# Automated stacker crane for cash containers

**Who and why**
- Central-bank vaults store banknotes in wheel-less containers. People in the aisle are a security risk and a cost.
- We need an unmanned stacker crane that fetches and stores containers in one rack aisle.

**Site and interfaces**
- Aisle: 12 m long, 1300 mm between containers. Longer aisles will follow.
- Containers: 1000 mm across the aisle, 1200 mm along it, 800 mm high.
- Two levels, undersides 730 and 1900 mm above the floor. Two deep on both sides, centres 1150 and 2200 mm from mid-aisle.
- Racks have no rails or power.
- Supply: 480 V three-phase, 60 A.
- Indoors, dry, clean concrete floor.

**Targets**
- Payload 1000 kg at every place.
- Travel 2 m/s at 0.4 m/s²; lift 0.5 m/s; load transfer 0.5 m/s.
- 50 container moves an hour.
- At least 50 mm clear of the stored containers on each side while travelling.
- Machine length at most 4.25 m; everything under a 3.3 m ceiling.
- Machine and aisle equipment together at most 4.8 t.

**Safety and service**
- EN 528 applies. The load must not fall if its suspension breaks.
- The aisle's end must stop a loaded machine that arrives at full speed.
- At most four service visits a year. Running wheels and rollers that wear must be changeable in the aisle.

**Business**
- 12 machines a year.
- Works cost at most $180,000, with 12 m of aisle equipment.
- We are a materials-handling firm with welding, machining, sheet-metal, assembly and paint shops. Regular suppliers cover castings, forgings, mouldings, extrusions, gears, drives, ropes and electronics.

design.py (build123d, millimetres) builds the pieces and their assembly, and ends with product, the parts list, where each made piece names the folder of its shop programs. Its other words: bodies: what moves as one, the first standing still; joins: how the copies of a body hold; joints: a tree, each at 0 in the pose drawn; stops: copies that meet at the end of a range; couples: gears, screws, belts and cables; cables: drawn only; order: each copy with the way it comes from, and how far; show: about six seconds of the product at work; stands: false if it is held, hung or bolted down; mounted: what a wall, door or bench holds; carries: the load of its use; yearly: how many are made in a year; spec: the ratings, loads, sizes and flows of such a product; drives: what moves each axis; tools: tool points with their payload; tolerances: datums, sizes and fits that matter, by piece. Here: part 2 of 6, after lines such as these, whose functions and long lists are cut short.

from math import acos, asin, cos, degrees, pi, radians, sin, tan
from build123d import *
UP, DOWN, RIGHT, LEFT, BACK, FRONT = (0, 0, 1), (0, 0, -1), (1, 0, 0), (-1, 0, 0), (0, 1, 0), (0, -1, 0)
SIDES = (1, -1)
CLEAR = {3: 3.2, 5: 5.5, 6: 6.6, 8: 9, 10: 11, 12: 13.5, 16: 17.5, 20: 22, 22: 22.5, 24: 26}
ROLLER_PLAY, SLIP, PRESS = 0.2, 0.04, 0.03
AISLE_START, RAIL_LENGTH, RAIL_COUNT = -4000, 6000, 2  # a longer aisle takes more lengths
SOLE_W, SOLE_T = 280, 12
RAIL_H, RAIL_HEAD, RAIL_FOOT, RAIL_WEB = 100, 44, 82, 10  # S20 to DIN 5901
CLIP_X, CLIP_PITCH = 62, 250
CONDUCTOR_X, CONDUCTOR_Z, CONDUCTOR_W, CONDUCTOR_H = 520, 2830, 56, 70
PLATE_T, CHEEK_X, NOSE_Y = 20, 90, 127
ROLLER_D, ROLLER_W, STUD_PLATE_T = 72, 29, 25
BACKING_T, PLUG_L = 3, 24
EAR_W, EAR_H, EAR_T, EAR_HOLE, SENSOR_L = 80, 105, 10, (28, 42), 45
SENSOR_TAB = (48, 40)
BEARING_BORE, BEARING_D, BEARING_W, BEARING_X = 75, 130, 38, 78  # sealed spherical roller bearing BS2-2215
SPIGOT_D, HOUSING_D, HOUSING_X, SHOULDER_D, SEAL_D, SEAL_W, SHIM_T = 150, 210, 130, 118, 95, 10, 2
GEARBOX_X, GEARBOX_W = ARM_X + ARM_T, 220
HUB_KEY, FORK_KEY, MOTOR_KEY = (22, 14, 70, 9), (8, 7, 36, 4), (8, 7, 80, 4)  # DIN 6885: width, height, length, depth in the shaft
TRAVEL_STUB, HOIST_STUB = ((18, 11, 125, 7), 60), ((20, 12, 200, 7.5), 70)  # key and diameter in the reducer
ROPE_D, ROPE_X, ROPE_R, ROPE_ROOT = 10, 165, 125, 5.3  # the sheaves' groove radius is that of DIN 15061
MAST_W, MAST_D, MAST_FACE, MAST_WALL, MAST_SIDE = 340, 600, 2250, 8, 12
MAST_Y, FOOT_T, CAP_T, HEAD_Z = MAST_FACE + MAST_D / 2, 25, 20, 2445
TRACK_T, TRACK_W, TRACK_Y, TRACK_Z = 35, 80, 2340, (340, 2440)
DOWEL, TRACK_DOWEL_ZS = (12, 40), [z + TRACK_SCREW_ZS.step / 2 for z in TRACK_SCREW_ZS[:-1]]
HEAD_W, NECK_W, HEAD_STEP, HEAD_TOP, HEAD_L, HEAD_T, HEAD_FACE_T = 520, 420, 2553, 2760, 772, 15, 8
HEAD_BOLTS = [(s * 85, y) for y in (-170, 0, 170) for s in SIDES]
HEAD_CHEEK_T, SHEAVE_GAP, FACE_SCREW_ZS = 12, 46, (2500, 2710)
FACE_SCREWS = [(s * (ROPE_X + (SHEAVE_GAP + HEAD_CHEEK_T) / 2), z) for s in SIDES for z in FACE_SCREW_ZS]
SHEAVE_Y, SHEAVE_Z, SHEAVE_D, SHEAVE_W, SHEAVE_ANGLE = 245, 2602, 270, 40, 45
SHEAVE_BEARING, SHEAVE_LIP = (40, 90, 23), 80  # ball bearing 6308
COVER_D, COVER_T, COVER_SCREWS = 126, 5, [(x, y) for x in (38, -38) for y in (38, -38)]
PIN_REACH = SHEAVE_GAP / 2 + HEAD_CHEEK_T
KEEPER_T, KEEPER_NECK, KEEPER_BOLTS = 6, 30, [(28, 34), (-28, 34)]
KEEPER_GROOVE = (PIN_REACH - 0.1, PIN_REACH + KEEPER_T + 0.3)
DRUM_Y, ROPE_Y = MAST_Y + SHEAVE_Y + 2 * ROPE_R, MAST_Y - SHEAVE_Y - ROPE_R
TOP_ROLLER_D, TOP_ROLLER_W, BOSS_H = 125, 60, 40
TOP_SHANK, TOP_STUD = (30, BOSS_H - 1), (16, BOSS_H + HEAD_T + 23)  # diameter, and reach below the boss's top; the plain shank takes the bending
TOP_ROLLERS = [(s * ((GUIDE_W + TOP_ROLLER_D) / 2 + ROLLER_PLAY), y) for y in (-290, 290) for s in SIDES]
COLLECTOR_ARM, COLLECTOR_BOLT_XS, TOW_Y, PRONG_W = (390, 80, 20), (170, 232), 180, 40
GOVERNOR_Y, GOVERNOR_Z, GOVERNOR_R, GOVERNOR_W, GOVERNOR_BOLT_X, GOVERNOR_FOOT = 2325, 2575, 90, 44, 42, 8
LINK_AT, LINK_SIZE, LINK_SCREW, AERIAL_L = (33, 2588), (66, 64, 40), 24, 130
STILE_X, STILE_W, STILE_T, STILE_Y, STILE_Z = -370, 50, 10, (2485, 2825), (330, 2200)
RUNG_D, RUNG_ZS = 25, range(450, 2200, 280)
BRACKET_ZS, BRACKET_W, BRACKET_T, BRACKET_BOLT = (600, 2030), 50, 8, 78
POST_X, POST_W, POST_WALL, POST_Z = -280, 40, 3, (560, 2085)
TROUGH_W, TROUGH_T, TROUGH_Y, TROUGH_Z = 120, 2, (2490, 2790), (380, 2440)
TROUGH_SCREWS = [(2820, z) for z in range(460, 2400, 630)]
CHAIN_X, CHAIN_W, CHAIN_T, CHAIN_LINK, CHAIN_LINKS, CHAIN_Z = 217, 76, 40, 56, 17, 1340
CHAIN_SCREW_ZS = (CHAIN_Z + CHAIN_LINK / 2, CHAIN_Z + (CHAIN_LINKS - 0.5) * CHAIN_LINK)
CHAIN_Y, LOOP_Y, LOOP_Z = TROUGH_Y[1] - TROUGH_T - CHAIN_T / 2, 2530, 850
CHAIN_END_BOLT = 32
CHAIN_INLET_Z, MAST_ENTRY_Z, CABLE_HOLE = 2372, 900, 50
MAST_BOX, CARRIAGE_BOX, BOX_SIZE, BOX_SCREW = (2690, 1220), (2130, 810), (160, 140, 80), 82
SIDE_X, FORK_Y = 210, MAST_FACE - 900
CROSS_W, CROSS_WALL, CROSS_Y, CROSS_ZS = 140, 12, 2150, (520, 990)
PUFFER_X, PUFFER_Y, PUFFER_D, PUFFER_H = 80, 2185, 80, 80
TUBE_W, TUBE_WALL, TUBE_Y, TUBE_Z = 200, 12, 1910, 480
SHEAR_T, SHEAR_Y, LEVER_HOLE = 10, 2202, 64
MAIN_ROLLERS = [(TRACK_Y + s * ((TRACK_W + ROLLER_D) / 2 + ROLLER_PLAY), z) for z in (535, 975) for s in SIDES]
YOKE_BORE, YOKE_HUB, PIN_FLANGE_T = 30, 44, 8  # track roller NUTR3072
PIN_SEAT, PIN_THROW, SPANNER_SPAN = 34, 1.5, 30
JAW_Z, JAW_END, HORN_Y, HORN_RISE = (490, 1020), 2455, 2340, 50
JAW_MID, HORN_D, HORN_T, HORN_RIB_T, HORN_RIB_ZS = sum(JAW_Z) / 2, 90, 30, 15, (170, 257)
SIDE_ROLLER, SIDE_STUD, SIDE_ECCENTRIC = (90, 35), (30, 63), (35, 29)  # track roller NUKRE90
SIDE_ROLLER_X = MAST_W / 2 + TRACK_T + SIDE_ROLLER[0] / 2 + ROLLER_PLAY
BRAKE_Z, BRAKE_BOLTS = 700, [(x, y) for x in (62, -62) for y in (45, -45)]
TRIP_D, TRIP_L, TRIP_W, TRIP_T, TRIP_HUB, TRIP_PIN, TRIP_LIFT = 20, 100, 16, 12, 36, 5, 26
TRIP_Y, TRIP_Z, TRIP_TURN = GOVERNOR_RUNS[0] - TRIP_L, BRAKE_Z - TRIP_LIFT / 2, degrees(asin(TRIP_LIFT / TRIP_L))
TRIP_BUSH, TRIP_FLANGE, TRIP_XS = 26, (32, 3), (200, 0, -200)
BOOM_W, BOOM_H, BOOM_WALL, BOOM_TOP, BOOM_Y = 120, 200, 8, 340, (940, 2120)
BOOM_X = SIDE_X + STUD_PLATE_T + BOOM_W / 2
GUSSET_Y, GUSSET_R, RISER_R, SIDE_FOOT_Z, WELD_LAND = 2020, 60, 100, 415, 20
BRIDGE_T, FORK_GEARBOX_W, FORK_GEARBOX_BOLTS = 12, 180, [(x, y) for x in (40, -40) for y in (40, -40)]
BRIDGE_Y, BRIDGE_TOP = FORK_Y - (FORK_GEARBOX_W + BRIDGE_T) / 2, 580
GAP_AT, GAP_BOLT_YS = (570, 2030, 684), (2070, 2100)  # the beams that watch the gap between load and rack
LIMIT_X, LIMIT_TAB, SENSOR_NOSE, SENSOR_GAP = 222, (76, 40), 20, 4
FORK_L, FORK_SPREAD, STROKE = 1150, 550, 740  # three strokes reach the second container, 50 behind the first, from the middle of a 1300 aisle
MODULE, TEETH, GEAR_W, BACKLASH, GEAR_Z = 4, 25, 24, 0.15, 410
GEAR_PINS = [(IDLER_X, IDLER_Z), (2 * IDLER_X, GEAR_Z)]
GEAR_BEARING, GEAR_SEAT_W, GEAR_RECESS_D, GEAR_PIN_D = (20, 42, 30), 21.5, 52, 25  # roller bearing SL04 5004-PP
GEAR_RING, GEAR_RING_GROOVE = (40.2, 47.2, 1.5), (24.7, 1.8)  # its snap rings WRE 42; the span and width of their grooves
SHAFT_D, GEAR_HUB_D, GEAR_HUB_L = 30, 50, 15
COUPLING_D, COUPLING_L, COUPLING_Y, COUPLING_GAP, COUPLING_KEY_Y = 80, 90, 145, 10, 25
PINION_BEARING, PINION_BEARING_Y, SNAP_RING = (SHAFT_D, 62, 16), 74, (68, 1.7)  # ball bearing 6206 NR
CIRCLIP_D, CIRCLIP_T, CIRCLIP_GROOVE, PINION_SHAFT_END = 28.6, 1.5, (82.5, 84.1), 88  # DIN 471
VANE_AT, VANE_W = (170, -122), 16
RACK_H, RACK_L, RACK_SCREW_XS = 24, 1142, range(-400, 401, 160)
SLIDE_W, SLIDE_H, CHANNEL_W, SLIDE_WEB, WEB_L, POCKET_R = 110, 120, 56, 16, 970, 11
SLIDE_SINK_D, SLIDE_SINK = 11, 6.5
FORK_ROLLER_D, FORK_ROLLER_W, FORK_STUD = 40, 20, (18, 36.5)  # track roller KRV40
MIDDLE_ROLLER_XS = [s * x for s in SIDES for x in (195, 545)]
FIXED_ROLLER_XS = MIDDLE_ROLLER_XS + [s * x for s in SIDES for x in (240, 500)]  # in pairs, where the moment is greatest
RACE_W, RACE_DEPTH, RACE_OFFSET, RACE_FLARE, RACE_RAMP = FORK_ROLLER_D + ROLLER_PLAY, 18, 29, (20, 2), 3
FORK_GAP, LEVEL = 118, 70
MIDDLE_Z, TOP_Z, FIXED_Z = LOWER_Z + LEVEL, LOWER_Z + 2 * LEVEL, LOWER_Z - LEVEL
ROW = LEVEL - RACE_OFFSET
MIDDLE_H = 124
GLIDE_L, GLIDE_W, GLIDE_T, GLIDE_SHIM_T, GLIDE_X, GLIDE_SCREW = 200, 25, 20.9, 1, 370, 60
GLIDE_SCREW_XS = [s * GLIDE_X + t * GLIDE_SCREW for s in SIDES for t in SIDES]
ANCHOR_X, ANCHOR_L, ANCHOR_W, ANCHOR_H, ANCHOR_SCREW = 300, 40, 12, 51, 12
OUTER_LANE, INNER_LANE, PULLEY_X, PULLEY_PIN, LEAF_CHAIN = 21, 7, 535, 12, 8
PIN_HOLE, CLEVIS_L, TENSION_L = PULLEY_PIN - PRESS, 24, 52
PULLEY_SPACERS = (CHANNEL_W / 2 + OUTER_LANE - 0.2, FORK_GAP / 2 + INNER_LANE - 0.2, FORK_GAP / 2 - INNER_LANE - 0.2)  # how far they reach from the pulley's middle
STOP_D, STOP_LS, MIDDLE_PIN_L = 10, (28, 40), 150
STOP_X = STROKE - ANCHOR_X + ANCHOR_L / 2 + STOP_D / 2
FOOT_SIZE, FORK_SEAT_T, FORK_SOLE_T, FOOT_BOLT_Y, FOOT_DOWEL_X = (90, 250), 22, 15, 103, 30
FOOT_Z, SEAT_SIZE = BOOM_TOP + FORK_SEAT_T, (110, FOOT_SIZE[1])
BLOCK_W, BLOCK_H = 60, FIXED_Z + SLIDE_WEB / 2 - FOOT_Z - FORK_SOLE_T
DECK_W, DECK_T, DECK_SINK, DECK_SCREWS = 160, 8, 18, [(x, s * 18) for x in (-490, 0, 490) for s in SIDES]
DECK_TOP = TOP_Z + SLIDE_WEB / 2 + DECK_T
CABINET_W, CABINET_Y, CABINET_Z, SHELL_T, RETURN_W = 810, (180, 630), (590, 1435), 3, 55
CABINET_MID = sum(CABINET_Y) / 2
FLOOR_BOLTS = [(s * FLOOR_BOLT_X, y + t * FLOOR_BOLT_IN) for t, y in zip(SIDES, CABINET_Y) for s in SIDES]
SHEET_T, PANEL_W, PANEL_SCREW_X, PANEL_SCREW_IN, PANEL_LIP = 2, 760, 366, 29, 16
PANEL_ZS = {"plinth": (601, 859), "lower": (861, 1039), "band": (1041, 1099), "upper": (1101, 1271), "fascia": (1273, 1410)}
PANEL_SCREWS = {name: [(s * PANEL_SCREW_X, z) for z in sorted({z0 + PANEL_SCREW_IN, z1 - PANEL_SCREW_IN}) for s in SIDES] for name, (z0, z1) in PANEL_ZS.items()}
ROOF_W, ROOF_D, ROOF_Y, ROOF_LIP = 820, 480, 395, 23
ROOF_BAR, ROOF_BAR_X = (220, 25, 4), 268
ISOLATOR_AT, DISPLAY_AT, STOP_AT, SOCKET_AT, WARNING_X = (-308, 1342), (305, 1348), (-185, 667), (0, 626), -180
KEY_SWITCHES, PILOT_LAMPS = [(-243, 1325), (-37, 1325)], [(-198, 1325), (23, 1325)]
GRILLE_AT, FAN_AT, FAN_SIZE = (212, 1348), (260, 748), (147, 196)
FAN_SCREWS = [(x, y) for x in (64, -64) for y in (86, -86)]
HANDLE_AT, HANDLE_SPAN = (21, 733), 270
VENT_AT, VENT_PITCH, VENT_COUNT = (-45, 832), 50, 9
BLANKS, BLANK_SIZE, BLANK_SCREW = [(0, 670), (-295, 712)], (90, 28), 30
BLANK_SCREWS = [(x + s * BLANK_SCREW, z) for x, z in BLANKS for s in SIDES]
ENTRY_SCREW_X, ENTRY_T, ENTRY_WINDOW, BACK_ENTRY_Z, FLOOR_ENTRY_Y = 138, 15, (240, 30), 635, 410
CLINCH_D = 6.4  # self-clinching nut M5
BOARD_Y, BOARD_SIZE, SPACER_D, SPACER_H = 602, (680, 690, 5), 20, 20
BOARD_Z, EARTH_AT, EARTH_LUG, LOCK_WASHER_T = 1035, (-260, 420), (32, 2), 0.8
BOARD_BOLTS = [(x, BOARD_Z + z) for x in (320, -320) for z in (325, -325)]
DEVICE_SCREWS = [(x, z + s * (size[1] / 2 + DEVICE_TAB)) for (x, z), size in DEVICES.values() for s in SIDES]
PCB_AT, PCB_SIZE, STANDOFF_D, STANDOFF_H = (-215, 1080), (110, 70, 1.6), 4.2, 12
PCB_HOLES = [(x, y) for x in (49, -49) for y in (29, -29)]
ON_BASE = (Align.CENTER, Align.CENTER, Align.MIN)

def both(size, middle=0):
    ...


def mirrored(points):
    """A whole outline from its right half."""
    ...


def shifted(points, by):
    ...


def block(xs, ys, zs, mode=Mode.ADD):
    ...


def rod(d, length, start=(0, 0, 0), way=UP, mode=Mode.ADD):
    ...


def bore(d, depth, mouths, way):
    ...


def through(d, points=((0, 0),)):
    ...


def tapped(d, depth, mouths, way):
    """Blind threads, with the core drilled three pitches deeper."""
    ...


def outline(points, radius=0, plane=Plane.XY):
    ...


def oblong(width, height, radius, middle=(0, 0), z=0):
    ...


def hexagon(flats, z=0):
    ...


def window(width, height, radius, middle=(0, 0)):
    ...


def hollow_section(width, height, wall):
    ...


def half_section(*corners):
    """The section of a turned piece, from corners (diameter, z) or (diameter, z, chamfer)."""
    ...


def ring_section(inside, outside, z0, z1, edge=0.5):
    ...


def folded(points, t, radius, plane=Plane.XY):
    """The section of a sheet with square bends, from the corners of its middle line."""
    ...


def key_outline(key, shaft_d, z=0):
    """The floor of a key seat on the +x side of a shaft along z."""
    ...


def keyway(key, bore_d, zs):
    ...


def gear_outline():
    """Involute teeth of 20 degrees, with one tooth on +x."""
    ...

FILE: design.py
def make_head_cheek():
    with BuildPart() as p:
        block(both(HEAD_L), (HEAD_Z + HEAD_T - SHEAVE_Z, HEAD_TOP - HEAD_T - SHEAVE_Z), (0, HEAD_CHEEK_T))
        through(SHEAVE_BEARING[0], [(s * SHEAVE_Y, 0) for s in SIDES])
        through(8, mirrored(shifted(KEEPER_BOLTS, (SHEAVE_Y, 0))))
        through(CABLE_HOLE)
        for s in SIDES:
            tapped(6, 10, [(s * HEAD_L / 2, z - SHEAVE_Z, HEAD_CHEEK_T / 2) for z in FACE_SCREW_ZS], (-s, 0, 0))
    return p.part


def make_head_face():
    """The ropes are inspected through its slots; it comes off to change ropes and sheaves."""
    with BuildPart() as p:
        extrude(outline(mirrored([(NECK_W / 2, HEAD_Z), (NECK_W / 2, HEAD_STEP), (HEAD_W / 2, HEAD_STEP), (HEAD_W / 2, HEAD_TOP - HEAD_T)]), 4), HEAD_FACE_T, UP)
        for s in SIDES:
            window(28, 100, 12, (s * ROPE_X, 2616))
        through(CLEAR[6], FACE_SCREWS)
        through(20, [LINK_AT])
        through(5, shifted([(0, s * LINK_SCREW) for s in SIDES], LINK_AT))
    return p.part


def make_head_roof():
    with BuildPart() as p:
        extrude(oblong(HEAD_W, HEAD_L + 2 * HEAD_FACE_T, 4), HEAD_T)
        through(48, HEAD_BOLTS)  # for the socket wrench
        through(32, [(s * GOVERNOR_BOLT_X, GOVERNOR_Y - MAST_Y) for s in SIDES])
        through(CLEAR[16], TOP_ROLLERS)
        through(10, [(x, 0) for x in COLLECTOR_BOLT_XS])
    return p.part


def make_link_plate():
    with BuildPart() as p:
        extrude(oblong(136, 68, 4), BACKING_T)
        through(20, [(LINK_AT[0], 0)])
        through(CLEAR[5], [(LINK_AT[0], s * LINK_SCREW) for s in SIDES])
    return p.part


def make_sheave():
    """The bearing lies between a lip and a screwed cover"""
    _, seat, width = SHEAVE_BEARING
    side, lean, centre = SHEAVE_W / 2, radians(SHEAVE_ANGLE / 2), ROPE_R - ROPE_D / 2 + ROPE_ROOT
    r, z = centre - ROPE_ROOT * sin(lean), ROPE_ROOT * cos(lean)
    mouth = z + (SHEAVE_D / 2 + 1 - r) * tan(lean)
    with BuildPart() as p:
        revolve(half_section((SHEAVE_LIP, -side, 0.5), (SHEAVE_D, -side, 2), (SHEAVE_D, side, 2), (COVER_D + 1, side, 1), (COVER_D + 1, width / 2),
                             (seat - PRESS, width / 2, 1), (seat - PRESS, -width / 2), (SHEAVE_LIP, -width / 2)), Axis.Z)
        with BuildSketch(Plane.XZ):
            with BuildLine():
                Polyline((r, -z), (SHEAVE_D / 2 + 1, -mouth), (SHEAVE_D / 2 + 1, mouth), (r, z))
                ThreePointArc((r, z), (centre - ROPE_ROOT, 0), (r, -z))
            make_face()
        revolve(axis=Axis.Z, mode=Mode.SUBTRACT)
        tapped(5, 10, [(x, y, width / 2) for x, y in COVER_SCREWS], DOWN)
    return p.part


def make_sheave_cover():
    with BuildPart() as p:
        rod(COVER_D, COVER_T)
        through(SHEAVE_LIP)
        through(CLEAR[5], COVER_SCREWS)
    return p.part


def make_sheave_pin():
    d, groove = SHEAVE_BEARING[0] - SLIP, KEEPER_GROOVE
    with BuildPart() as p:
        revolve(half_section((0, -PIN_REACH - 2), (d, -PIN_REACH - 2, 1), (d, groove[0]), (KEEPER_NECK, groove[0]), (KEEPER_NECK, groove[1]), (d, groove[1]),
                             (d, PIN_REACH + 12, 1), (0, PIN_REACH + 12)), Axis.Z)
    return p.part


def make_sheave_spacer():
    with BuildPart() as p:
        revolve(ring_section(SHEAVE_BEARING[0] + 0.2, 50, SHEAVE_BEARING[2] / 2, SHEAVE_GAP / 2 - 0.2), Axis.Z)
    return p.part


def make_keeper_plate():
    with BuildPart() as p:
        extrude(oblong(86, 34, 3, (0, KEEPER_NECK / 2 + 17.3)), KEEPER_T)
        through(CLEAR[8], KEEPER_BOLTS)
    return p.part


def make_collector_arm():
    """A chain from each prong tows the collector, which is thus free to follow its bar."""
    length, width, t = COLLECTOR_ARM
    tip, throat, (inner, outer) = CONDUCTOR_X + PRONG_W / 2, CONDUCTOR_X - 60, both(PRONG_W, TOW_Y)
    edge = [(tip - length, width / 2), (throat - PRONG_W, width / 2), (throat - PRONG_W, outer), (tip, outer), (tip, inner), (throat, inner)]
    with BuildPart() as p:
        extrude(outline([*((x, -y) for x, y in edge), *reversed(edge)], 10), t, UP)
        through(CLEAR[10], [(x, 0) for x in COLLECTOR_BOLT_XS])
        through(CLEAR[8], [(CONDUCTOR_X, s * TOW_Y) for s in SIDES])
    return p.part


def make_ladder_stile():
    with BuildPart() as p:
        block(both(STILE_W), both(STILE_T), STILE_Z)
    return p.part


def make_ladder_rung():
    with BuildPart() as p:
        rod(RUNG_D, STILE_Y[1] - STILE_Y[0] - STILE_T)
    return p.part


def make_ladder_bracket():
    """Its foot lies on the mast at x = 0, and its leg on the stile at y = 0."""
    t, reach = BRACKET_T, STILE_X - STILE_W / 2 + 10 + MAST_W / 2
    with BuildPart() as p:
        extrude(folded([(reach, -t / 2), (-t / 2, -t / 2), (-t / 2, BRACKET_BOLT + 24)], t, 12), BRACKET_W / 2, both=True)
        bore(CLEAR[12], t, [(0, BRACKET_BOLT, 0)], LEFT)
    return p.part


def make_beacon_post():
    with BuildPart() as p:
        extrude(hollow_section(POST_W, POST_W, POST_WALL), POST_Z[1] - POST_Z[0])
    return p.part


def make_chain_trough():
    """x = 0 is the mast's side."""
    h, (front, back) = TROUGH_T / 2, TROUGH_Y
    with BuildPart() as p:
        section = [(h, back + 50), (h, back - h), (TROUGH_W - h, back - h), (TROUGH_W - h, front + h), (TROUGH_W - 30, front + h)]
        extrude(folded(section, TROUGH_T, TROUGH_T, Plane.XY.offset(TROUGH_Z[0])), TROUGH_Z[1] - TROUGH_Z[0], UP)
        bore(CLEAR[8] + 1, TROUGH_T, [(0, y, z) for y, z in TROUGH_SCREWS], RIGHT)
        bore(CLEAR[8] + 1, TROUGH_T, [(CHAIN_X - MAST_W / 2, back, z) for z in CHAIN_SCREW_ZS], FRONT)
    return p.part


# Carriage


def make_carriage_side():
    """A tongue runs along the whole boom, so that no weld ends where the boom is bent; the plate stays under the load as far back as GUSSET_Y."""
    (low, high), riser, shelf = JAW_Z, TUBE_Y - TUBE_W / 2 - WELD_LAND, TUBE_Z + TUBE_W / 2 + WELD_LAND
    (sole, tongue), tip, top = both(BOOM_H - 2 * WELD_LAND, BOOM_TOP - BOOM_H / 2), BOOM_Y[0] + WELD_LAND, CROSS_ZS[1] + CROSS_W / 2 + WELD_LAND
    back = CROSS_Y + CROSS_W / 2 + 10
    corners = [(tip, sole, 14), (BOOM_Y[1], sole, 14), (BOOM_Y[1], SIDE_FOOT_Z, 30), (back, SIDE_FOOT_Z, 14), (back, low, 30), (JAW_END, low, 6), (JAW_END, high, 6), (back, high, 30),
               (back, top, 14), (GUSSET_Y + 40, top, 14), (GUSSET_Y, shelf, GUSSET_R), (riser, shelf, 14), (riser, tongue, RISER_R), (tip, tongue, 14)]
    with BuildPart() as p:
        with BuildSketch() as sketch:
            Polygon(*(corner[:2] for corner in corners), align=None)
            for y, z, radius in corners:
                fillet(sketch.vertices().sort_by_distance((y, z))[0], radius)
        extrude(amount=STUD_PLATE_T)
        through(PIN_SEAT, MAIN_ROLLERS)
        through(CLEAR[12], shifted(BRAKE_BOLTS, (TRACK_Y, BRAKE_Z)))
        through(TRIP_BUSH, [(TRIP_Y, TRIP_Z)])
        through(8, [(y, GAP_AT[2]) for y in GAP_BOLT_YS])
        through(5, shifted([(0, s * BOX_SCREW) for s in SIDES], CARRIAGE_BOX))
        through(CABLE_HOLE, [CARRIAGE_BOX])
    return p.part


def make_roller_horn():
    """Runs down the outside of the side plate, and reaches over its edges to the two side rollers."""
    outside, edge = SIDE_X + STUD_PLATE_T, JAW_Z[1] - JAW_MID
    tip = edge + HORN_RISE + 40
    half = [(outside, edge + 1), (SIDE_X, edge + 1), (SIDE_X, tip), (outside + 55, tip), (outside + HORN_D, edge), (outside + HORN_D, HORN_RIB_ZS[0] - 20), (outside + 40, 50)]
    with BuildPart() as p:
        extrude(outline([*half, *((x, -z) for x, z in reversed(half))]), HORN_T, UP)
        through(SIDE_ECCENTRIC[0], [(SIDE_ROLLER_X, s * (edge + HORN_RISE)) for s in SIDES])
    return p.part


def make_horn_rib():
    """Leads a side roller's force from the horn into a cross beam."""
    front, back = both(CROSS_W, CROSS_Y)
    with BuildPart() as p:
        extrude(outline([(0, front), (20, front), (HORN_D, back - 20), (HORN_D, HORN_Y), (0, HORN_Y)], plane=Plane.XY.offset(-HORN_RIB_T / 2)), HORN_RIB_T, UP)
    return p.part


def make_roller_pin():
    """An eccentric: a pin spanner turns it to set the play and level the forks, and it pulls out sideways to change the roller. z = 0 is the side plate's inner face."""
    d, seat, flange, tip = YOKE_BORE - SLIP, PIN_SEAT - SLIP, -STUD_PLATE_T - PIN_FLANGE_T, ROLLER_W - 1
    with BuildPart() as journal:
        revolve(half_section((0, -1), (d, -1), (d, tip, 1), (0, tip)), Axis.Z)
    with BuildPart() as p:
        revolve(half_section((0, flange), (YOKE_HUB, flange, 1), (YOKE_HUB, -STUD_PLATE_T, 0.5), (seat, -STUD_PLATE_T), (seat, -1), (0, -1)), Axis.Z)
        add(Pos(PIN_THROW, 0) * journal.part)
        through(CLEAR[8])
        bore(5, 5, [(0, s * SPANNER_SPAN / 2, flange) for s in SIDES], UP)
    return p.part


def make_roller_clamp():
    """The bolt through the pin draws it against the roller's inner ring."""
    with BuildPart() as p:
        extrude(hexagon(41), PIN_FLANGE_T)
        through(8)
    return p.part


def make_torsion_tube():
    """Keeps the side plates from twisting against each other when the forks are out."""
    with BuildPart() as p:
        extrude(hollow_section(TUBE_W, TUBE_W, TUBE_WALL), SIDE_X, both=True)
    return p.part


def make_shear_web():
    """Welded all round between side plates and cross beams; the trip levers reach through it."""
    with BuildPart() as p:
        block(both(2 * SIDE_X), (CROSS_ZS[0] + CROSS_W / 2, CROSS_ZS[1] - CROSS_W / 2), (0, SHEAR_T))
        through(LEVER_HOLE, [(x, TRIP_Z + TRIP_W / 2) for x in (SIDE_X, 0, -SIDE_X)])
    return p.part


def make_cross_beam():
    """Along z; ropes or their anchors pass through it, and the buffers stand on its +y face. Its ends are welded through, and the toes ground."""
    with BuildPart() as p:
        extrude(hollow_section(CROSS_W, CROSS_W, CROSS_WALL), SIDE_X, both=True)
        bore(CLEAR[16], CROSS_W, [(ROPE_Y - CROSS_Y, CROSS_W / 2, s * ROPE_X) for s in SIDES], FRONT)
        bore(12, CROSS_WALL, [(PUFFER_Y - CROSS_Y, CROSS_W / 2, s * PUFFER_X) for s in SIDES], FRONT)
    return p.part


def make_carriage_boom():
    with BuildPart() as p:
        extrude(hollow_section(BOOM_W, BOOM_H, BOOM_WALL), BOOM_Y[1] - BOOM_Y[0])
    return p.part


def make_boom_cap():
    with BuildPart() as p:
        extrude(oblong(BOOM_W - BOOM_WALL, BOOM_H - BOOM_WALL, 12), 6)
    return p.part


def make_boom_knee():
    """Hooks over the boom and down its outer wall, and leads its twist into an upright wall of the torsion tube."""
    (root, wall), toe, top = both(BOOM_W, BOOM_X), BOOM_TOP - BOOM_H + 2 * WELD_LAND, TUBE_Z + TUBE_W / 2 - WELD_LAND
    with BuildPart() as p:
        with BuildSketch() as sketch:
            Polygon((root, BOOM_TOP), (wall, BOOM_TOP), (wall, toe), (wall + 10, toe), (wall + 50, BOOM_TOP), (root + 15, top), (root, top), align=None)
            fillet(sketch.vertices().sort_by_distance((wall, BOOM_TOP))[:2], 2 * BOOM_WALL)
        extrude(amount=HORN_RIB_T / 2, both=True)
    return p.part


def make_fork_seat():
    """It overhangs the boom's corners, which its welds fill. All four are faced level with each other after welding."""
    with BuildPart() as p:
        Box(*SEAT_SIZE, FORK_SEAT_T, align=ON_BASE)
        through(16, [(0, s * FOOT_BOLT_Y) for s in SIDES])
        through(DOWEL[0], [(FOOT_DOWEL_X, FOOT_BOLT_Y)])
    return p.part


def make_motor_bridge():
    """Ties the booms together and carries the fork gearmotor."""
    with BuildPart() as p:
        half = [(BOOM_X - 70, BOOM_TOP + 10), (BOOM_X - 50, BOOM_TOP), (BOOM_X + 40, BOOM_TOP), (BOOM_X + 40, BOOM_TOP + 50), (200, BRIDGE_TOP)]
        extrude(outline(mirrored(half)), BRIDGE_T, UP)
        through(50, [(0, GEAR_Z)])
        through(CLEAR[10] + 1, shifted(FORK_GEARBOX_BOLTS, (0, GEAR_Z)))
    return p.part


def make_chain_bracket():
    """The moving end of the cable chain is bolted under it."""
    with BuildPart() as p:
        block(both(CHAIN_W), (JAW_END - LOOP_Y, CHAIN_END_BOLT + 16), (0, EAR_T))
        window(56, 30, 12)
        through(CLEAR[8], [(0, s * CHAIN_END_BOLT) for s in SIDES])
    return p.part


def make_gap_bracket():
    """Its foot lies on the side plate at x = 0, and its arm's front face is y = 0."""
    t, reach = BRACKET_T, GAP_AT[0] - SIDE_X - STUD_PLATE_T
    with BuildPart() as p:
        extrude(folded([(reach + 20, t / 2), (t / 2, t / 2), (t / 2, GAP_BOLT_YS[1] - GAP_AT[1] + 15)], t, 12), 20, both=True)
        bore(CLEAR[8], t, [(0, y - GAP_AT[1], 0) for y in GAP_BOLT_YS], RIGHT)
        bore(18, t, [(reach, 0, 0)], BACK)
    return p.part


def make_limit_tab():
    """Tapped M18 x 1; its sensor looks at the rear edge of the carriage's left side plate."""
    root = LIMIT_X - MAST_W / 2
    with BuildPart() as p:
        block((root - LIMIT_TAB[0], root), both(LIMIT_TAB[1]), both(EAR_T))
        through(18)
    return p.part


def make_trip_shaft():
    """Sets both fall brakes at once."""
    end = SIDE_X + STUD_PLATE_T
    with BuildPart() as p:
        revolve(half_section((0, -end), (TRIP_D, -end, 1), (TRIP_D, end, 1), (0, end)), Axis.Z)
        bore(TRIP_PIN, TRIP_D, [(0, TRIP_D / 2, x) for x in TRIP_XS], FRONT)
    return p.part


def make_trip_lever():
    """The governor's rope is shackled to the middle one; the outer ones lift the fall brakes' wedges."""
    with BuildPart() as p:
        with BuildSketch():
            SlotCenterPoint((TRIP_L / 2, 0), (TRIP_L, 0), TRIP_W)
            RectangleRounded(TRIP_HUB, TRIP_HUB, 10)
        extrude(amount=TRIP_T / 2, both=True)
        through(TRIP_D + SLIP)
        through(CLEAR[6], [(TRIP_L, 0)])
        bore(TRIP_PIN, TRIP_HUB, [(0, TRIP_HUB / 2, 0)], FRONT)
    return p.part


# Forks


def race(z, side):
    end, (run, rise), face = FORK_L / 2, RACE_FLARE, SLIDE_W / 2
    flanks = [(end - run, z - RACE_W / 2), (end, z - RACE_W / 2 - rise), (end, z + RACE_W / 2 + rise), (end - run, z + RACE_W / 2)]
    floor = [(end - run, face - RACE_DEPTH), (end, face - RACE_DEPTH - RACE_RAMP), (end, face)]
    with BuildPart() as groove:
        extrude(outline(mirrored(flanks), plane=Plane.XZ), SLIDE_W, both=True)
        extrude(outline(mirrored([(x, side * y) for x, y in floor])), SLIDE_H, both=True, mode=Mode.INTERSECT)
    add(groove.part, mode=Mode.SUBTRACT)


def anchor_screws():
    return [(-s * ANCHOR_X + t * ANCHOR_SCREW, s * INNER_LANE) for s in SIDES for t in SIDES]


def make_fork_sole():
    with BuildPart() as p:
        Box(*FOOT_SIZE, FORK_SOLE_T, align=ON_BASE)
        through(CLEAR[16], [(0, s * FOOT_BOLT_Y) for s in SIDES])
        through(DOWEL[0], [(FOOT_DOWEL_X, FOOT_BOLT_Y)])
    return p.part


def make_fork_spacer():
    with BuildPart() as p:
        Box(BLOCK_W, FORK_GAP, BLOCK_H, align=ON_BASE)
    return p.part


def make_fork_cheek():
    seat, row = FOOT_Z + FORK_SOLE_T, FIXED_Z + ROW
    with BuildPart() as p:
        extrude(outline(mirrored([(225, seat - 15), (245, seat), (355, seat), (FORK_L / 2, 355), (FORK_L / 2, row + 22)]), 10), PLATE_T, UP)
        through(PINION_BEARING[1], [(0, GEAR_Z)])
        through(FORK_STUD[0], [(x, row) for x in FIXED_ROLLER_XS])
        through(CLEAR[6], [(x, row) for x in GLIDE_SCREW_XS])
        through(GEAR_PIN_D, GEAR_PINS)
        through(GEAR_BEARING[0], [(-x, z) for x, z in GEAR_PINS])
    return p.part


def make_centre_post():
    """Stands on a fork's inner cheek, clear of the moving rollers' nuts, and holds a sensor under the deck's vane."""
    cheek, (outer, inner) = -FORK_GAP / 2 - PLATE_T, both(SENSOR_TAB[1], VANE_AT[1])
    top = DECK_TOP - DECK_T - SENSOR_GAP - SENSOR_NOSE + EAR_T
    with BuildPart() as p:
        extrude(outline([(cheek, GEAR_Z), (cheek, GEAR_Z + 60), (inner, GEAR_Z + 60), (inner, top), (outer, top), (outer, GEAR_Z + 40), (inner, GEAR_Z)]), EAR_T, UP)
    return p.part


def make_lower_slide():
    with BuildPart() as p:
        Box(FORK_L, SLIDE_W, SLIDE_H)
        for s in SIDES:
            block(both(FORK_L), both(CHANNEL_W), (s * SLIDE_WEB / 2, s * SLIDE_H / 2), Mode.SUBTRACT)
            window(FORK_L - WEB_L, CHANNEL_W, POCKET_R, (s * FORK_L / 2, 0))
            for side in SIDES:
                race(s * RACE_OFFSET, side)
        bore(PIN_HOLE, SLIDE_W, [(s * PULLEY_X, -SLIDE_W / 2, 0) for s in SIDES], BACK)
        through(STOP_D, [(s * STOP_X, s * OUTER_LANE) for s in SIDES])
        through(CLEAR[6], [(x, 0) for x in RACK_SCREW_XS] + anchor_screws())
        bore(SLIDE_SINK_D, SLIDE_SINK, [(x, 0, SLIDE_WEB / 2) for x in RACK_SCREW_XS], DOWN)
        bore(SLIDE_SINK_D, SLIDE_SINK, [(x, y, -SLIDE_WEB / 2) for x, y in anchor_screws()], UP)
    return p.part


def make_middle_cheek():
    with BuildPart() as p:
        extrude(oblong(FORK_L, MIDDLE_H, 10), PLATE_T)
        for s in SIDES:
            through(FORK_STUD[0], [(x, s * ROW) for x in MIDDLE_ROLLER_XS])
            through(CLEAR[6], [(x, s * ROW) for x in GLIDE_SCREW_XS])
            through(PIN_HOLE, [(s * PULLEY_X, 0)])
    return p.part


def make_middle_web():
    with BuildPart() as p:
        Box(WEB_L, FORK_GAP, SLIDE_WEB)
        through(STOP_D, [(s * STOP_X, s * INNER_LANE) for s in SIDES])
    return p.part


def make_top_slide():
    with BuildPart() as p:
        block(both(FORK_L), both(SLIDE_W), (-SLIDE_H / 2, SLIDE_WEB / 2))
        block(both(FORK_L), both(CHANNEL_W), (-SLIDE_H / 2, -SLIDE_WEB / 2), Mode.SUBTRACT)
        for side in SIDES:
            race(-RACE_OFFSET, side)
        through(STOP_D + 1, [(s * STOP_X, s * INNER_LANE) for s in SIDES])  # the stop pins go in through these
        through(8, DECK_SCREWS)
        through(CLEAR[6], anchor_screws())
        bore(SLIDE_SINK_D, SLIDE_SINK, [(x, y, SLIDE_WEB / 2) for x, y in anchor_screws()], DOWN)
    return p.part


def make_fork_deck():
    with BuildPart() as p:
        extrude(oblong(FORK_L, DECK_W, 20), DECK_T)
        block(both(VANE_W, VANE_AT[0]), (VANE_AT[1] - 12, 0), (0, DECK_T))  # the vane that proves the deck centred
        with Locations([(x, y, DECK_T) for x, y in DECK_SCREWS]):
            CounterSinkHole(CLEAR[8] / 2, DECK_SINK / 2, counter_sink_angle=90)  # ISO 10642 M8
    return p.part


def make_chain_anchor():
    """The leaf chain's tension bolt goes through it; its end face is the stage's hard stop."""
    with BuildPart() as p:
        Box(ANCHOR_L, ANCHOR_W, ANCHOR_H, align=ON_BASE)
        bore(CLEAR[6], ANCHOR_L, [(ANCHOR_L / 2, 0, (LEVEL - SLIDE_WEB) / 2)], LEFT)
        tapped(6, 9, [(s * ANCHOR_SCREW, 0, 0) for s in SIDES], UP)
    return p.part


def make_short_spacer():
    with BuildPart() as p:
        revolve(ring_section(PULLEY_PIN + 0.2, SLIDE_WEB, ANCHOR_W / 2, PULLEY_SPACERS[0], 0.3), Axis.Z)
    return p.part


def make_long_spacer():
    with BuildPart() as p:
        revolve(ring_section(PULLEY_PIN + 0.2, SLIDE_WEB, ANCHOR_W / 2, PULLEY_SPACERS[1], 0.3), Axis.Z)
    return p.part


def make_medium_spacer():
    with BuildPart() as p:
        revolve(ring_section(PULLEY_PIN + 0.2, SLIDE_WEB, ANCHOR_W / 2, PULLEY_SPACERS[2], 0.3), Axis.Z)
    return p.part


def make_glide_pad():
    """y = 0 lies on the shim; the ramps lead the slide in."""
    run, rise = RACE_FLARE
    with BuildPart() as p:
        extrude(outline(mirrored([(GLIDE_L / 2, 0), (GLIDE_L / 2, GLIDE_T - rise), (GLIDE_L / 2 - run, GLIDE_T)])), GLIDE_W, UP)
        bore(6, GLIDE_T, [(s * GLIDE_SCREW, 0, GLIDE_W / 2) for s in SIDES], BACK)
    return p.part


def make_glide_shim():
    """Its gauge is picked at assembly, to leave the slide 0.1 of play a side; a thicker one takes up wear."""
    with BuildPart() as p:
        extrude(oblong(GLIDE_L, GLIDE_W, 2), GLIDE_SHIM_T)
        through(CLEAR[6], [(s * GLIDE_SCREW, 0) for s in SIDES])
    return p.part


def make_fork_rack():
    """Its pitch line is z = 0, with the teeth below and a gap at x = 0."""
    pitch, slope = pi * MODULE, tan(radians(20))
    half, count = pitch / 4 + BACKLASH / 2, round(RACK_L / 2 / pitch)
    gap = mirrored([(-half - MODULE * slope, -MODULE), (1.25 * MODULE * slope - half, 1.25 * MODULE)])
    comb = [point for k in range(-count, count + 1) for point in shifted(gap, (k * pitch, 0))]
    with BuildPart() as p:
        block(both(RACK_L), both(GEAR_W), (-MODULE, RACK_H - MODULE))
        extrude(outline([(comb[0][0], -2 * MODULE), *comb, (comb[-1][0], -2 * MODULE)], plane=Plane.XZ), GEAR_W, both=True, mode=Mode.SUBTRACT)
        tapped(6, 8, [(x, 0, RACK_H - MODULE) for x in RACK_SCREW_XS], DOWN)
    return p.part


def make_fork_gear():
    """Pressed on its bearing, between two snap rings that lie in its recesses."""
    with BuildPart() as p:
        extrude(gear_outline(), GEAR_W / 2, both=True)
        for s in SIDES:
            bore(GEAR_RECESS_D, (GEAR_W - GEAR_SEAT_W) / 2, [(0, 0, s * GEAR_W / 2)], (0, 0, -s))
        through(GEAR_BEARING[1] - PRESS / 2)
        chamfer(p.edges(Select.LAST).sort_by(Axis.Z)[-1], 0.5)
    return p.part


def make_drive_pinion():
    top = GEAR_W / 2 + GEAR_HUB_L
    with BuildPart() as p:
        extrude(gear_outline(), GEAR_W / 2, both=True)
        through(SHAFT_D + 4)
        revolve(half_section((SHAFT_D, -GEAR_W / 2, 0.5), (GEAR_HUB_D, -GEAR_W / 2), (GEAR_HUB_D, top, 1), (SHAFT_D, top, 0.5)), Axis.Z)
        keyway(FORK_KEY, SHAFT_D, (-GEAR_W / 2, top))
        bore(6, GEAR_HUB_D / 2, [(-GEAR_HUB_D / 2, 0, top - GEAR_HUB_L / 2)], RIGHT)
    return p.part


def make_gear_pin():
    """Its bolt clamps bearing and sleeve against the far cheek; z = 0 is the fork's middle."""
    d, outside, shoulder = GEAR_BEARING[0] - SLIP, FORK_GAP / 2 + PLATE_T, GEAR_BEARING[2] / 2
    with BuildPart() as p:
        revolve(half_section((0, -outside + 1), (d, -outside + 1, 1), (d, shoulder), (GEAR_PIN_D - SLIP, shoulder, 0.5), (GEAR_PIN_D - SLIP, outside, 1), (0, outside)), Axis.Z)
        tapped(10, 20, [(0, 0, -outside + 1)], UP)
    return p.part


def make_gear_sleeve():
    with BuildPart() as p:
        revolve(ring_section(GEAR_BEARING[0] + 0.2, 27, -FORK_GAP / 2, -GEAR_BEARING[2] / 2), Axis.Z)
    return p.part


def make_fork_shaft():
    """Lies in the gearmotor, with a coupling on each end."""
    end = COUPLING_Y - COUPLING_GAP / 2
    with BuildPart() as p:
        revolve(half_section((0, -end), (SHAFT_D, -end, 1), (SHAFT_D, end, 1), (0, end)), Axis.Z)
        for s in SIDES:
            extrude(key_outline(FORK_KEY, SHAFT_D, s * (COUPLING_Y - COUPLING_KEY_Y)), FORK_KEY[1], mode=Mode.SUBTRACT)
        extrude(key_outline(MOTOR_KEY, SHAFT_D), MOTOR_KEY[1], mode=Mode.SUBTRACT)
    return p.part


def pinion_keys():
    return GEAR_HUB_L / 2, COUPLING_Y + COUPLING_KEY_Y - FORK_SPREAD / 2


def make_pinion_shaft():
    """Runs in both cheeks of one fork, whose middle is z = 0; the coupling is at -z."""
    end = COUPLING_Y + COUPLING_GAP / 2 - FORK_SPREAD / 2
    with BuildPart() as p:
        revolve(half_section((0, end), (SHAFT_D, end, 1), (SHAFT_D, PINION_SHAFT_END, 1), (0, PINION_SHAFT_END)), Axis.Z)
        for s in SIDES:
            near, far = (s * z for z in CIRCLIP_GROOVE)
            revolve(half_section((CIRCLIP_D, near), (SHAFT_D, near), (SHAFT_D, far), (CIRCLIP_D, far)), Axis.Z, mode=Mode.SUBTRACT)
        for z in pinion_keys():
            extrude(key_outline(FORK_KEY, SHAFT_D, z), FORK_KEY[1], mode=Mode.SUBTRACT)
    return p.part


# Cabinet


def make_cabinet_floor():
    with BuildPart() as p:
        extrude(oblong(CABINET_W, CABINET_Y[1] - CABINET_Y[0], 2 * SHELL_T, (0, CABINET_MID)), SHELL_T)
        through(CLEAR[8] + 1, FLOOR_BOLTS)
        window(*ENTRY_WINDOW, 8, (0, FLOOR_ENTRY_Y))
        through(CLINCH_D, [(s * ENTRY_SCREW_X, FLOOR_ENTRY_Y) for s in SIDES])
        through(CLEAR[8], [EARTH_AT])
    return p.part


def make_cabinet_shell():
    """Back and sides in one, with a return on each side for the front panels."""
    t, (front, back), low = SHELL_T, CABINET_Y, CABINET_Z[0] + SHELL_T
    side = (CABINET_W - t) / 2
    with BuildPart() as p:
        section = mirrored([(CABINET_W / 2 - RETURN_W, front + t / 2), (side, front + t / 2), (side, back - t / 2)])
        extrude(folded(section, t, t, Plane.XY.offset(low)), CABINET_Z[1] - SHEET_T - low, UP)
        bore(CLINCH_D, t, [(x, front, z) for screws in PANEL_SCREWS.values() for x, z in screws], BACK)
        bore(CLINCH_D, t, [(s * ENTRY_SCREW_X, back, BACK_ENTRY_Z) for s in SIDES], FRONT)
        with BuildSketch(Plane.XZ.offset(-back)):
            with Locations((0, BACK_ENTRY_Z)):
                RectangleRounded(*ENTRY_WINDOW, 8)
        extrude(amount=t, mode=Mode.SUBTRACT)
    return p.part


def make_cabinet_roof():
    """z = 0 is its top."""
    t = SHEET_T
    with BuildPart() as p:
        for plane, span, run in ((Plane.XZ, ROOF_W, ROOF_D), (Plane.YZ, ROOF_D, ROOF_W)):
            extrude(folded(mirrored([((span - t) / 2, -ROOF_LIP), ((span - t) / 2, -t / 2)]), t, t, plane), run / 2 - 2.5 * t, both=True)
        block(both(60), (-ROOF_D / 2, t - ROOF_D / 2), (-ROOF_LIP, 8 - ROOF_LIP), Mode.SUBTRACT)  # finger notch over the fascia
    return p.part


def make_roof_bar():
    """The cabinet is slung by these."""
    length, leg, t = ROOF_BAR
    with BuildPart() as p:
        block(both(length), (0, leg), (0, t))
        block(both(length), (0, t), (0, leg))
        bore(10, t, [(0, 0, 14)], BACK)
    return p.part


def front_panel(name):
    t, (low, high) = SHEET_T, PANEL_ZS[name]
    section = [(low + t / 2, -PANEL_LIP), (low + t / 2, t / 2), (high - t / 2, t / 2), (high - t / 2, -PANEL_LIP)]
    extrude(folded(section, t, t, Plane.YZ), CABINET_W / 2 - RETURN_W - 2, both=True)
    extrude(oblong(PANEL_W, high - low - 5 * t, 2, (0, (low + high) / 2)), t)
    through(CLEAR[6], PANEL_SCREWS[name])


def make_plinth_panel():
    with BuildPart() as p:
        front_panel("plinth")
        window(116, 150, 4, FAN_AT)
        through(CLEAR[5], shifted(FAN_SCREWS, FAN_AT))
        through(CLEAR[5], shifted([(s * HANDLE_SPAN / 2, 0) for s in SIDES], HANDLE_AT))
        through(CLEAR[22], [STOP_AT, SOCKET_AT, *BLANKS])  # IEC 60947-5-1 panel holes
        through(CLINCH_D, BLANK_SCREWS)
        with BuildSketch():
            with Locations(VENT_AT), GridLocations(VENT_PITCH, 10, VENT_COUNT, 3):
                SlotOverall(VENT_PITCH - 8, 4)
        extrude(amount=SHEET_T, mode=Mode.SUBTRACT)
    return p.part

def make_blanking_plate():
    """Covers a spare hole in the plinth."""
    with BuildPart() as p:
        extrude(oblong(*BLANK_SIZE, 4), SHEET_T)
        through(CLEAR[5], [(s * BLANK_SCREW, 0) for s in SIDES])
    return p.part


def make_lower_cover():
    with BuildPart() as p:
        front_panel("lower")
    return p.part


def make_cross_band():
    with BuildPart() as p:
        front_panel("band")
    return p.part


def make_upper_cover():
    with BuildPart() as p:
        front_panel("upper")
    return p.part


def make_fascia():
    with BuildPart() as p:
        front_panel("fascia")
        through(CLEAR[22], [ISOLATOR_AT, DISPLAY_AT, *KEY_SWITCHES, *PILOT_LAMPS])  # IEC 60947-5-1 panel holes
        with BuildSketch():
            with Locations(GRILLE_AT), GridLocations(10, 0, 9, 1):
                SlotOverall(70, 5, rotation=90)
        extrude(amount=SHEET_T, mode=Mode.SUBTRACT)
    return p.part


def make_plate_spacer():
    with BuildPart() as p:
        rod(SPACER_D, SPACER_H)
        through(8)
    return p.part


def make_mounting_plate():
    width, height, t = BOARD_SIZE
    with BuildPart() as p:
        extrude(oblong(width, height, 5, (0, BOARD_Z)), t)
        through(CLEAR[8] + 1, BOARD_BOLTS)
        through(5, DEVICE_SCREWS)
        through(STANDOFF_D, shifted(PCB_HOLES, PCB_AT))
    return p.part


def make_brake_board():
    width, height, t = PCB_SIZE
    with BuildPart() as p:
        Box(width, height, t, align=ON_BASE)
        through(CLEAR[3], PCB_HOLES)
    return p.part


# Standard parts

HEX_HEADS = {8: (13, 5.3), 10: (16, 6.4), 12: (18, 7.5), 16: (24, 10), 24: (36, 15)}


def make_hex_bolt(d, length, washer=0):
    """ISO 4017; with a washer, that is captive under the head."""
    flats, height = HEX_HEADS[d]
    with BuildPart() as p:
        extrude(hexagon(flats), height + 3 * bool(washer))
        rod(d, length - 3 * bool(washer), way=DOWN)
        if washer:
            rod(washer, 3)
    return p.part


def make_cap_screw(d, length):
    head, key = {5: (8.5, 4), 6: (10, 5), 8: (13, 6), 12: (18, 10)}[d]
    with BuildPart() as p:
        revolve(half_section((0, -length), (d, -length, 0.6), (d, 0), (head, 0), (head, d, d / 10), (0, d)), Axis.Z)
        extrude(hexagon(key, 0.45 * d), d, mode=Mode.SUBTRACT)
    return p.part


def make_button_screw(d, length):
    head, height, key = {3: (5.7, 1.65, 2), 5: (9.5, 2.75, 3), 6: (10.5, 3.3, 4)}[d]
    with BuildPart() as p:
        rod(head, height)
        fillet(p.edges().sort_by(Axis.Z)[-1], 0.8 * height)
        rod(d, length, way=DOWN)
        extrude(hexagon(key, 0.4 * height), d, mode=Mode.SUBTRACT)
    return p.part


def make_deck_screw():
    with BuildPart() as p:
        revolve(half_section((0, -20), (8, -20, 0.8), (8, -4.96), (17.92, 0), (0, 0)), Axis.Z)
        extrude(hexagon(5, -3.5), 4, mode=Mode.SUBTRACT)
    return p.part


def make_set_screw():
    with BuildPart() as p:
        rod(6, 8, way=DOWN)
        extrude(hexagon(3, -3), 3, mode=Mode.SUBTRACT)
    return p.part


def make_nut(d, flats, height):
    with BuildPart() as p:
        extrude(hexagon(flats), height)
        through(d)
    return p.part


def make_clinch_nut():
    with BuildPart() as p:
        rod(8.7, 2)
        rod(CLINCH_D, 0.9, way=DOWN)
        through(5)
    return p.part


def make_weld_stud():
    with BuildPart() as p:
        rod(8, 12)
    return p.part


def make_dowel(d, length):
    with BuildPart() as p:
        revolve(half_section((0, 0), (d, 0, d / 10), (d, length, d / 10), (0, length)), Axis.Z)
    return p.part


def make_ring(inside, outside, width, edge=0.3):
    with BuildPart() as p:
        revolve(ring_section(inside, outside, 0, width, edge), Axis.Z)
    return p.part


def make_key(key, shaft_d):
    with BuildPart() as p:
        extrude(key_outline(key, shaft_d), key[1])
    return p.part


def make_inner_ring(d, outside, width):
    """With the rolling elements as one band."""
    land, band, h = d + 0.32 * (outside - d), d + 0.8 * (outside - d), width / 2
    with BuildPart() as p:
        revolve(half_section((d, -h, 1), (land, -h), (land, -h / 2), (band, -h / 2), (band, h / 2), (land, h / 2), (land, h), (d, h, 1)), Axis.Z)
    return p.part


def make_outer_ring(d, outside, width):
    land, race, h = d + 0.68 * (outside - d), d + 0.8 * (outside - d) + 0.06, width / 2
    with BuildPart() as p:
        revolve(half_section((outside, -h, 1), (land, -h), (land, -h / 2 - 0.03), (race, -h / 2 - 0.03), (race, h / 2 + 0.03), (land, h / 2 + 0.03), (land, h), (outside, h, 1)), Axis.Z)
    return p.part


def make_end_cap():
    with BuildPart() as p:
        revolve(half_section((SEAL_D - 6, 0), (SEAL_D + PRESS, 0, 1), (SEAL_D + PRESS, SEAL_W), (0, SEAL_W), (0, SEAL_W - 2), (SEAL_D - 6, SEAL_W - 2)), Axis.Z)
    return p.part


def make_lip_seal():
    with BuildPart() as p:
        revolve(half_section((SEAL_D + PRESS, 0, 0.5), (SEAL_D + PRESS, SEAL_W), (BEARING_BORE + 3, SEAL_W), (BEARING_BORE - 0.6, 3), (BEARING_BORE + 3, 1),
                             (BEARING_BORE + 7, 1), (BEARING_BORE + 7, SEAL_W - 3), (SEAL_D - 6, SEAL_W - 3), (SEAL_D - 6, 0)), Axis.Z)
    return p.part


def make_track_roller(d, width, stud, length, shoulder, eccentric=None):
    """Its shoulder bears at z = 0, and its stud points to -z."""
    hub, top = stud + 14, shoulder + width
    with BuildPart() as p:
        revolve(half_section((0, -length), (stud, -length, 1.5), (stud, 0), (hub, 0), (hub, shoulder), (d, shoulder, 1), (d, top, 1), (hub, top), (hub, top - 0.5), (0, top - 0.5)), Axis.Z)
        if eccentric:
            rod(eccentric[0] - SLIP, eccentric[1], way=DOWN)  # it is 1 off centre and sets the play, but is drawn on centre
        extrude(hexagon(8, top - 6), 6, mode=Mode.SUBTRACT)
        extrude(hexagon(8, -length), 6, mode=Mode.SUBTRACT)
    return p.part


def make_top_roller():
    """Its shank fills the boss, and its nut lies under the head's roof; z = 0 is the boss's top."""
    with BuildPart() as p:
        add(make_track_roller(TOP_ROLLER_D, TOP_ROLLER_W, TOP_SHANK[0] - SLIP, TOP_SHANK[1], 10))
        rod(*TOP_STUD, way=DOWN)
    return p.part


def make_yoke_roller():
    with BuildPart() as p:
        revolve(ring_section(YOKE_BORE, YOKE_HUB, 0, ROLLER_W, 0.3), Axis.Z)
        revolve(ring_section(YOKE_HUB - 4, ROLLER_D, 0.5, ROLLER_W - 0.5, 1), Axis.Z)
    return p.part


def make_tension_bolt():
    """Its lock nut bears at z = 0, and the leaf chain is pinned to the clevis on top."""
    with BuildPart() as p:
        extrude(hexagon(10), 3)
        rod(6, TENSION_L + 8, (0, 0, -TENSION_L))
        block(both(10), both(10), (8, CLEVIS_L))
    return p.part


def make_chain_pulley():
    tread, h = LEVEL - LEAF_CHAIN, ANCHOR_W / 2
    with BuildPart() as p:
        half = [(PULLEY_PIN, h), (tread + 10, h), (tread + 10, h - 1.5), (tread, h - 1.5)]
        revolve(half_section(*half, *((d, -z) for d, z in reversed(half))), Axis.Z)
    return p.part


def make_pinion_bearing_outer():
    """Its snap ring bears on the outside of the cheek."""
    with BuildPart() as p:
        add(make_outer_ring(*PINION_BEARING))
        with Locations((0, 0, FORK_GAP / 2 + PLATE_T - PINION_BEARING_Y)):
            add(make_ring(PINION_BEARING[1] - 2, *SNAP_RING, 0.1))
    return p.part


def make_gear_bearing_outer():
    """Grooved at both ends for its snap rings."""
    root, outside, (span, width) = GEAR_RING[0], GEAR_BEARING[1], GEAR_RING_GROOVE
    with BuildPart() as p:
        add(make_outer_ring(*GEAR_BEARING))
        for s in SIDES:
            near, far = s * (span / 2 - width), s * span / 2
            revolve(half_section((root, near), (outside, near), (outside, far), (root, far)), Axis.Z, mode=Mode.SUBTRACT)
    return p.part


def make_gear_snap_ring():
    _, outside, thickness = GEAR_RING
    with BuildPart() as p:
        add(make_ring(*GEAR_RING, 0.1))
        block((-outside, 0), both(3), (0, thickness), Mode.SUBTRACT)
    return p.part


def make_circlip():
    with BuildPart() as p:
        rod(37, CIRCLIP_T)
        through(CIRCLIP_D)
        block((-SHAFT_D, 0), both(6), (0, CIRCLIP_T), Mode.SUBTRACT)
        through(2, [(-15.5, s * 5) for s in SIDES])
    return p.part


def make_trip_bush():
    """Its flange bears at z = 0."""
    (flange, t), inside, outside = TRIP_FLANGE, TRIP_D + 0.1, TRIP_BUSH + PRESS
    with BuildPart() as p:
        revolve(half_section((inside, t - STUD_PLATE_T, 0.5), (outside, t - STUD_PLATE_T, 0.5), (outside, 0), (flange, 0), (flange, t), (inside, t, 0.5)), Axis.Z)
    return p.part


def make_fork_coupling():
    # Its two hubs and the disc that slides between them are drawn as one
    with BuildPart() as p:
        revolve(ring_section(SHAFT_D, COUPLING_D, *both(COUPLING_L), 1), Axis.Z)
        keyway(FORK_KEY, SHAFT_D, both(COUPLING_L))
        bore(6, COUPLING_D / 2, [(-COUPLING_D / 2, 0, s * COUPLING_KEY_Y) for s in SIDES], RIGHT)
    return p.part


# Bought units

# Gear case (x range, y range, width), motor (offset in x, diameter, length), hollow shaft's key and bore
TRAVEL_DRIVE = ((-125, 125), (-118, 215), GEARBOX_W), (0, 240, 520), *TRAVEL_STUB
HOIST_DRIVE = ((-165, 165), (-160, 260), GEARBOX_W), (0, 310, 620), *HOIST_STUB
FORK_DRIVE = ((-62, 135), (-75, 95), FORK_GEARBOX_W), (60, 176, 340), FORK_KEY, SHAFT_D
ENCODER_L, TERMINAL_H = 50, 60


def make_gearmotor(drive, thread, holes):
    """Output axis z, mounting face at z = 0, motor along +y with terminal box, brake cowl and encoder."""
    (xs, ys, width), (x, d, length), _, shaft = drive
    axis = Plane(origin=(x, ys[1], width / 2), x_dir=RIGHT, z_dir=BACK)
    with BuildPart() as p:
        extrude(oblong(xs[1] - xs[0], ys[1] - ys[0], d / 6, (sum(xs) / 2, sum(ys) / 2), 12), width - 24)
        fillet(p.edges().group_by(Axis.Z)[0] + p.edges().group_by(Axis.Z)[-1], 10)
        extrude(oblong(2 * holes[0][0] + 36, 2 * holes[0][0] + 36, 18), width)
        rod(d, 18, axis.origin, BACK)
        with BuildSketch(axis.offset(18)):
            Circle(0.42 * d)
            with PolarLocations(0.44 * d, 20):
                Rectangle(0.1 * d, 4)
        extrude(amount=0.6 * length)
        with Locations(axis.location):
            with Locations((0, 0, 0.6 * length)):
                Cylinder(d / 2, 0.4 * length, align=ON_BASE)
            with Locations((0, 0, length)):
                Cylinder(38, ENCODER_L, align=ON_BASE)
            with Locations((d / 2 + TERMINAL_H / 2 - d / 10, 0, 0.15 * length)):
                Box(TERMINAL_H + d / 5, 0.55 * d, 0.3 * length, align=ON_BASE)
        through(shaft + 25.1)
        bore(shaft + 45.1, width / 2 + 0.1, [(0, 0, width / 4 - 0.05)], UP)
        bore(thread, 22, [(u, v, 0) for u, v in holes], UP)
    return p.part


def make_hollow_shaft(drive):
    (_, _, width), _, key, shaft = drive
    with BuildPart() as p:
        rod(shaft + 25, width)
        rod(shaft + 45, width / 2, (0, 0, width / 4))
        through(shaft)
        chamfer(p.edges().filter_by(GeomType.CIRCLE).group_by(SortBy.RADIUS)[0], 0.5)
        keyway(key, shaft, (0, width))
    return p.part


def make_floor_rail():
    head, foot, web = RAIL_HEAD / 2, RAIL_FOOT / 2, RAIL_WEB / 2
    with BuildPart() as p:
        with BuildSketch(Plane.XZ) as section:
            add(outline(mirrored([(foot, 0), (foot, 7), (web, 16), (web, RAIL_H - 31), (head, RAIL_H - 24), (head, RAIL_H)])))
            fillet([v for v in section.vertices() if v.Y > 10], 5)
        extrude(amount=-RAIL_LENGTH)
    return p.part


def make_rail_clip():
    """Its bolt stands at the origin, and its toe lies on the rail's foot at -x."""
    edge = RAIL_FOOT / 2 - CLIP_X
    with BuildPart() as p:
        extrude(outline([(edge, 0), (24, 0), (24, 12), (16, 20), (edge - 6, 20), (edge - 12, 15), (edge - 12, 10), (edge, 7)], plane=Plane.XZ), 25, both=True)
        extrude(hexagon(16, 20), 6.4)
        rod(10, SOLE_T - 0.5, way=DOWN)
    return p.part
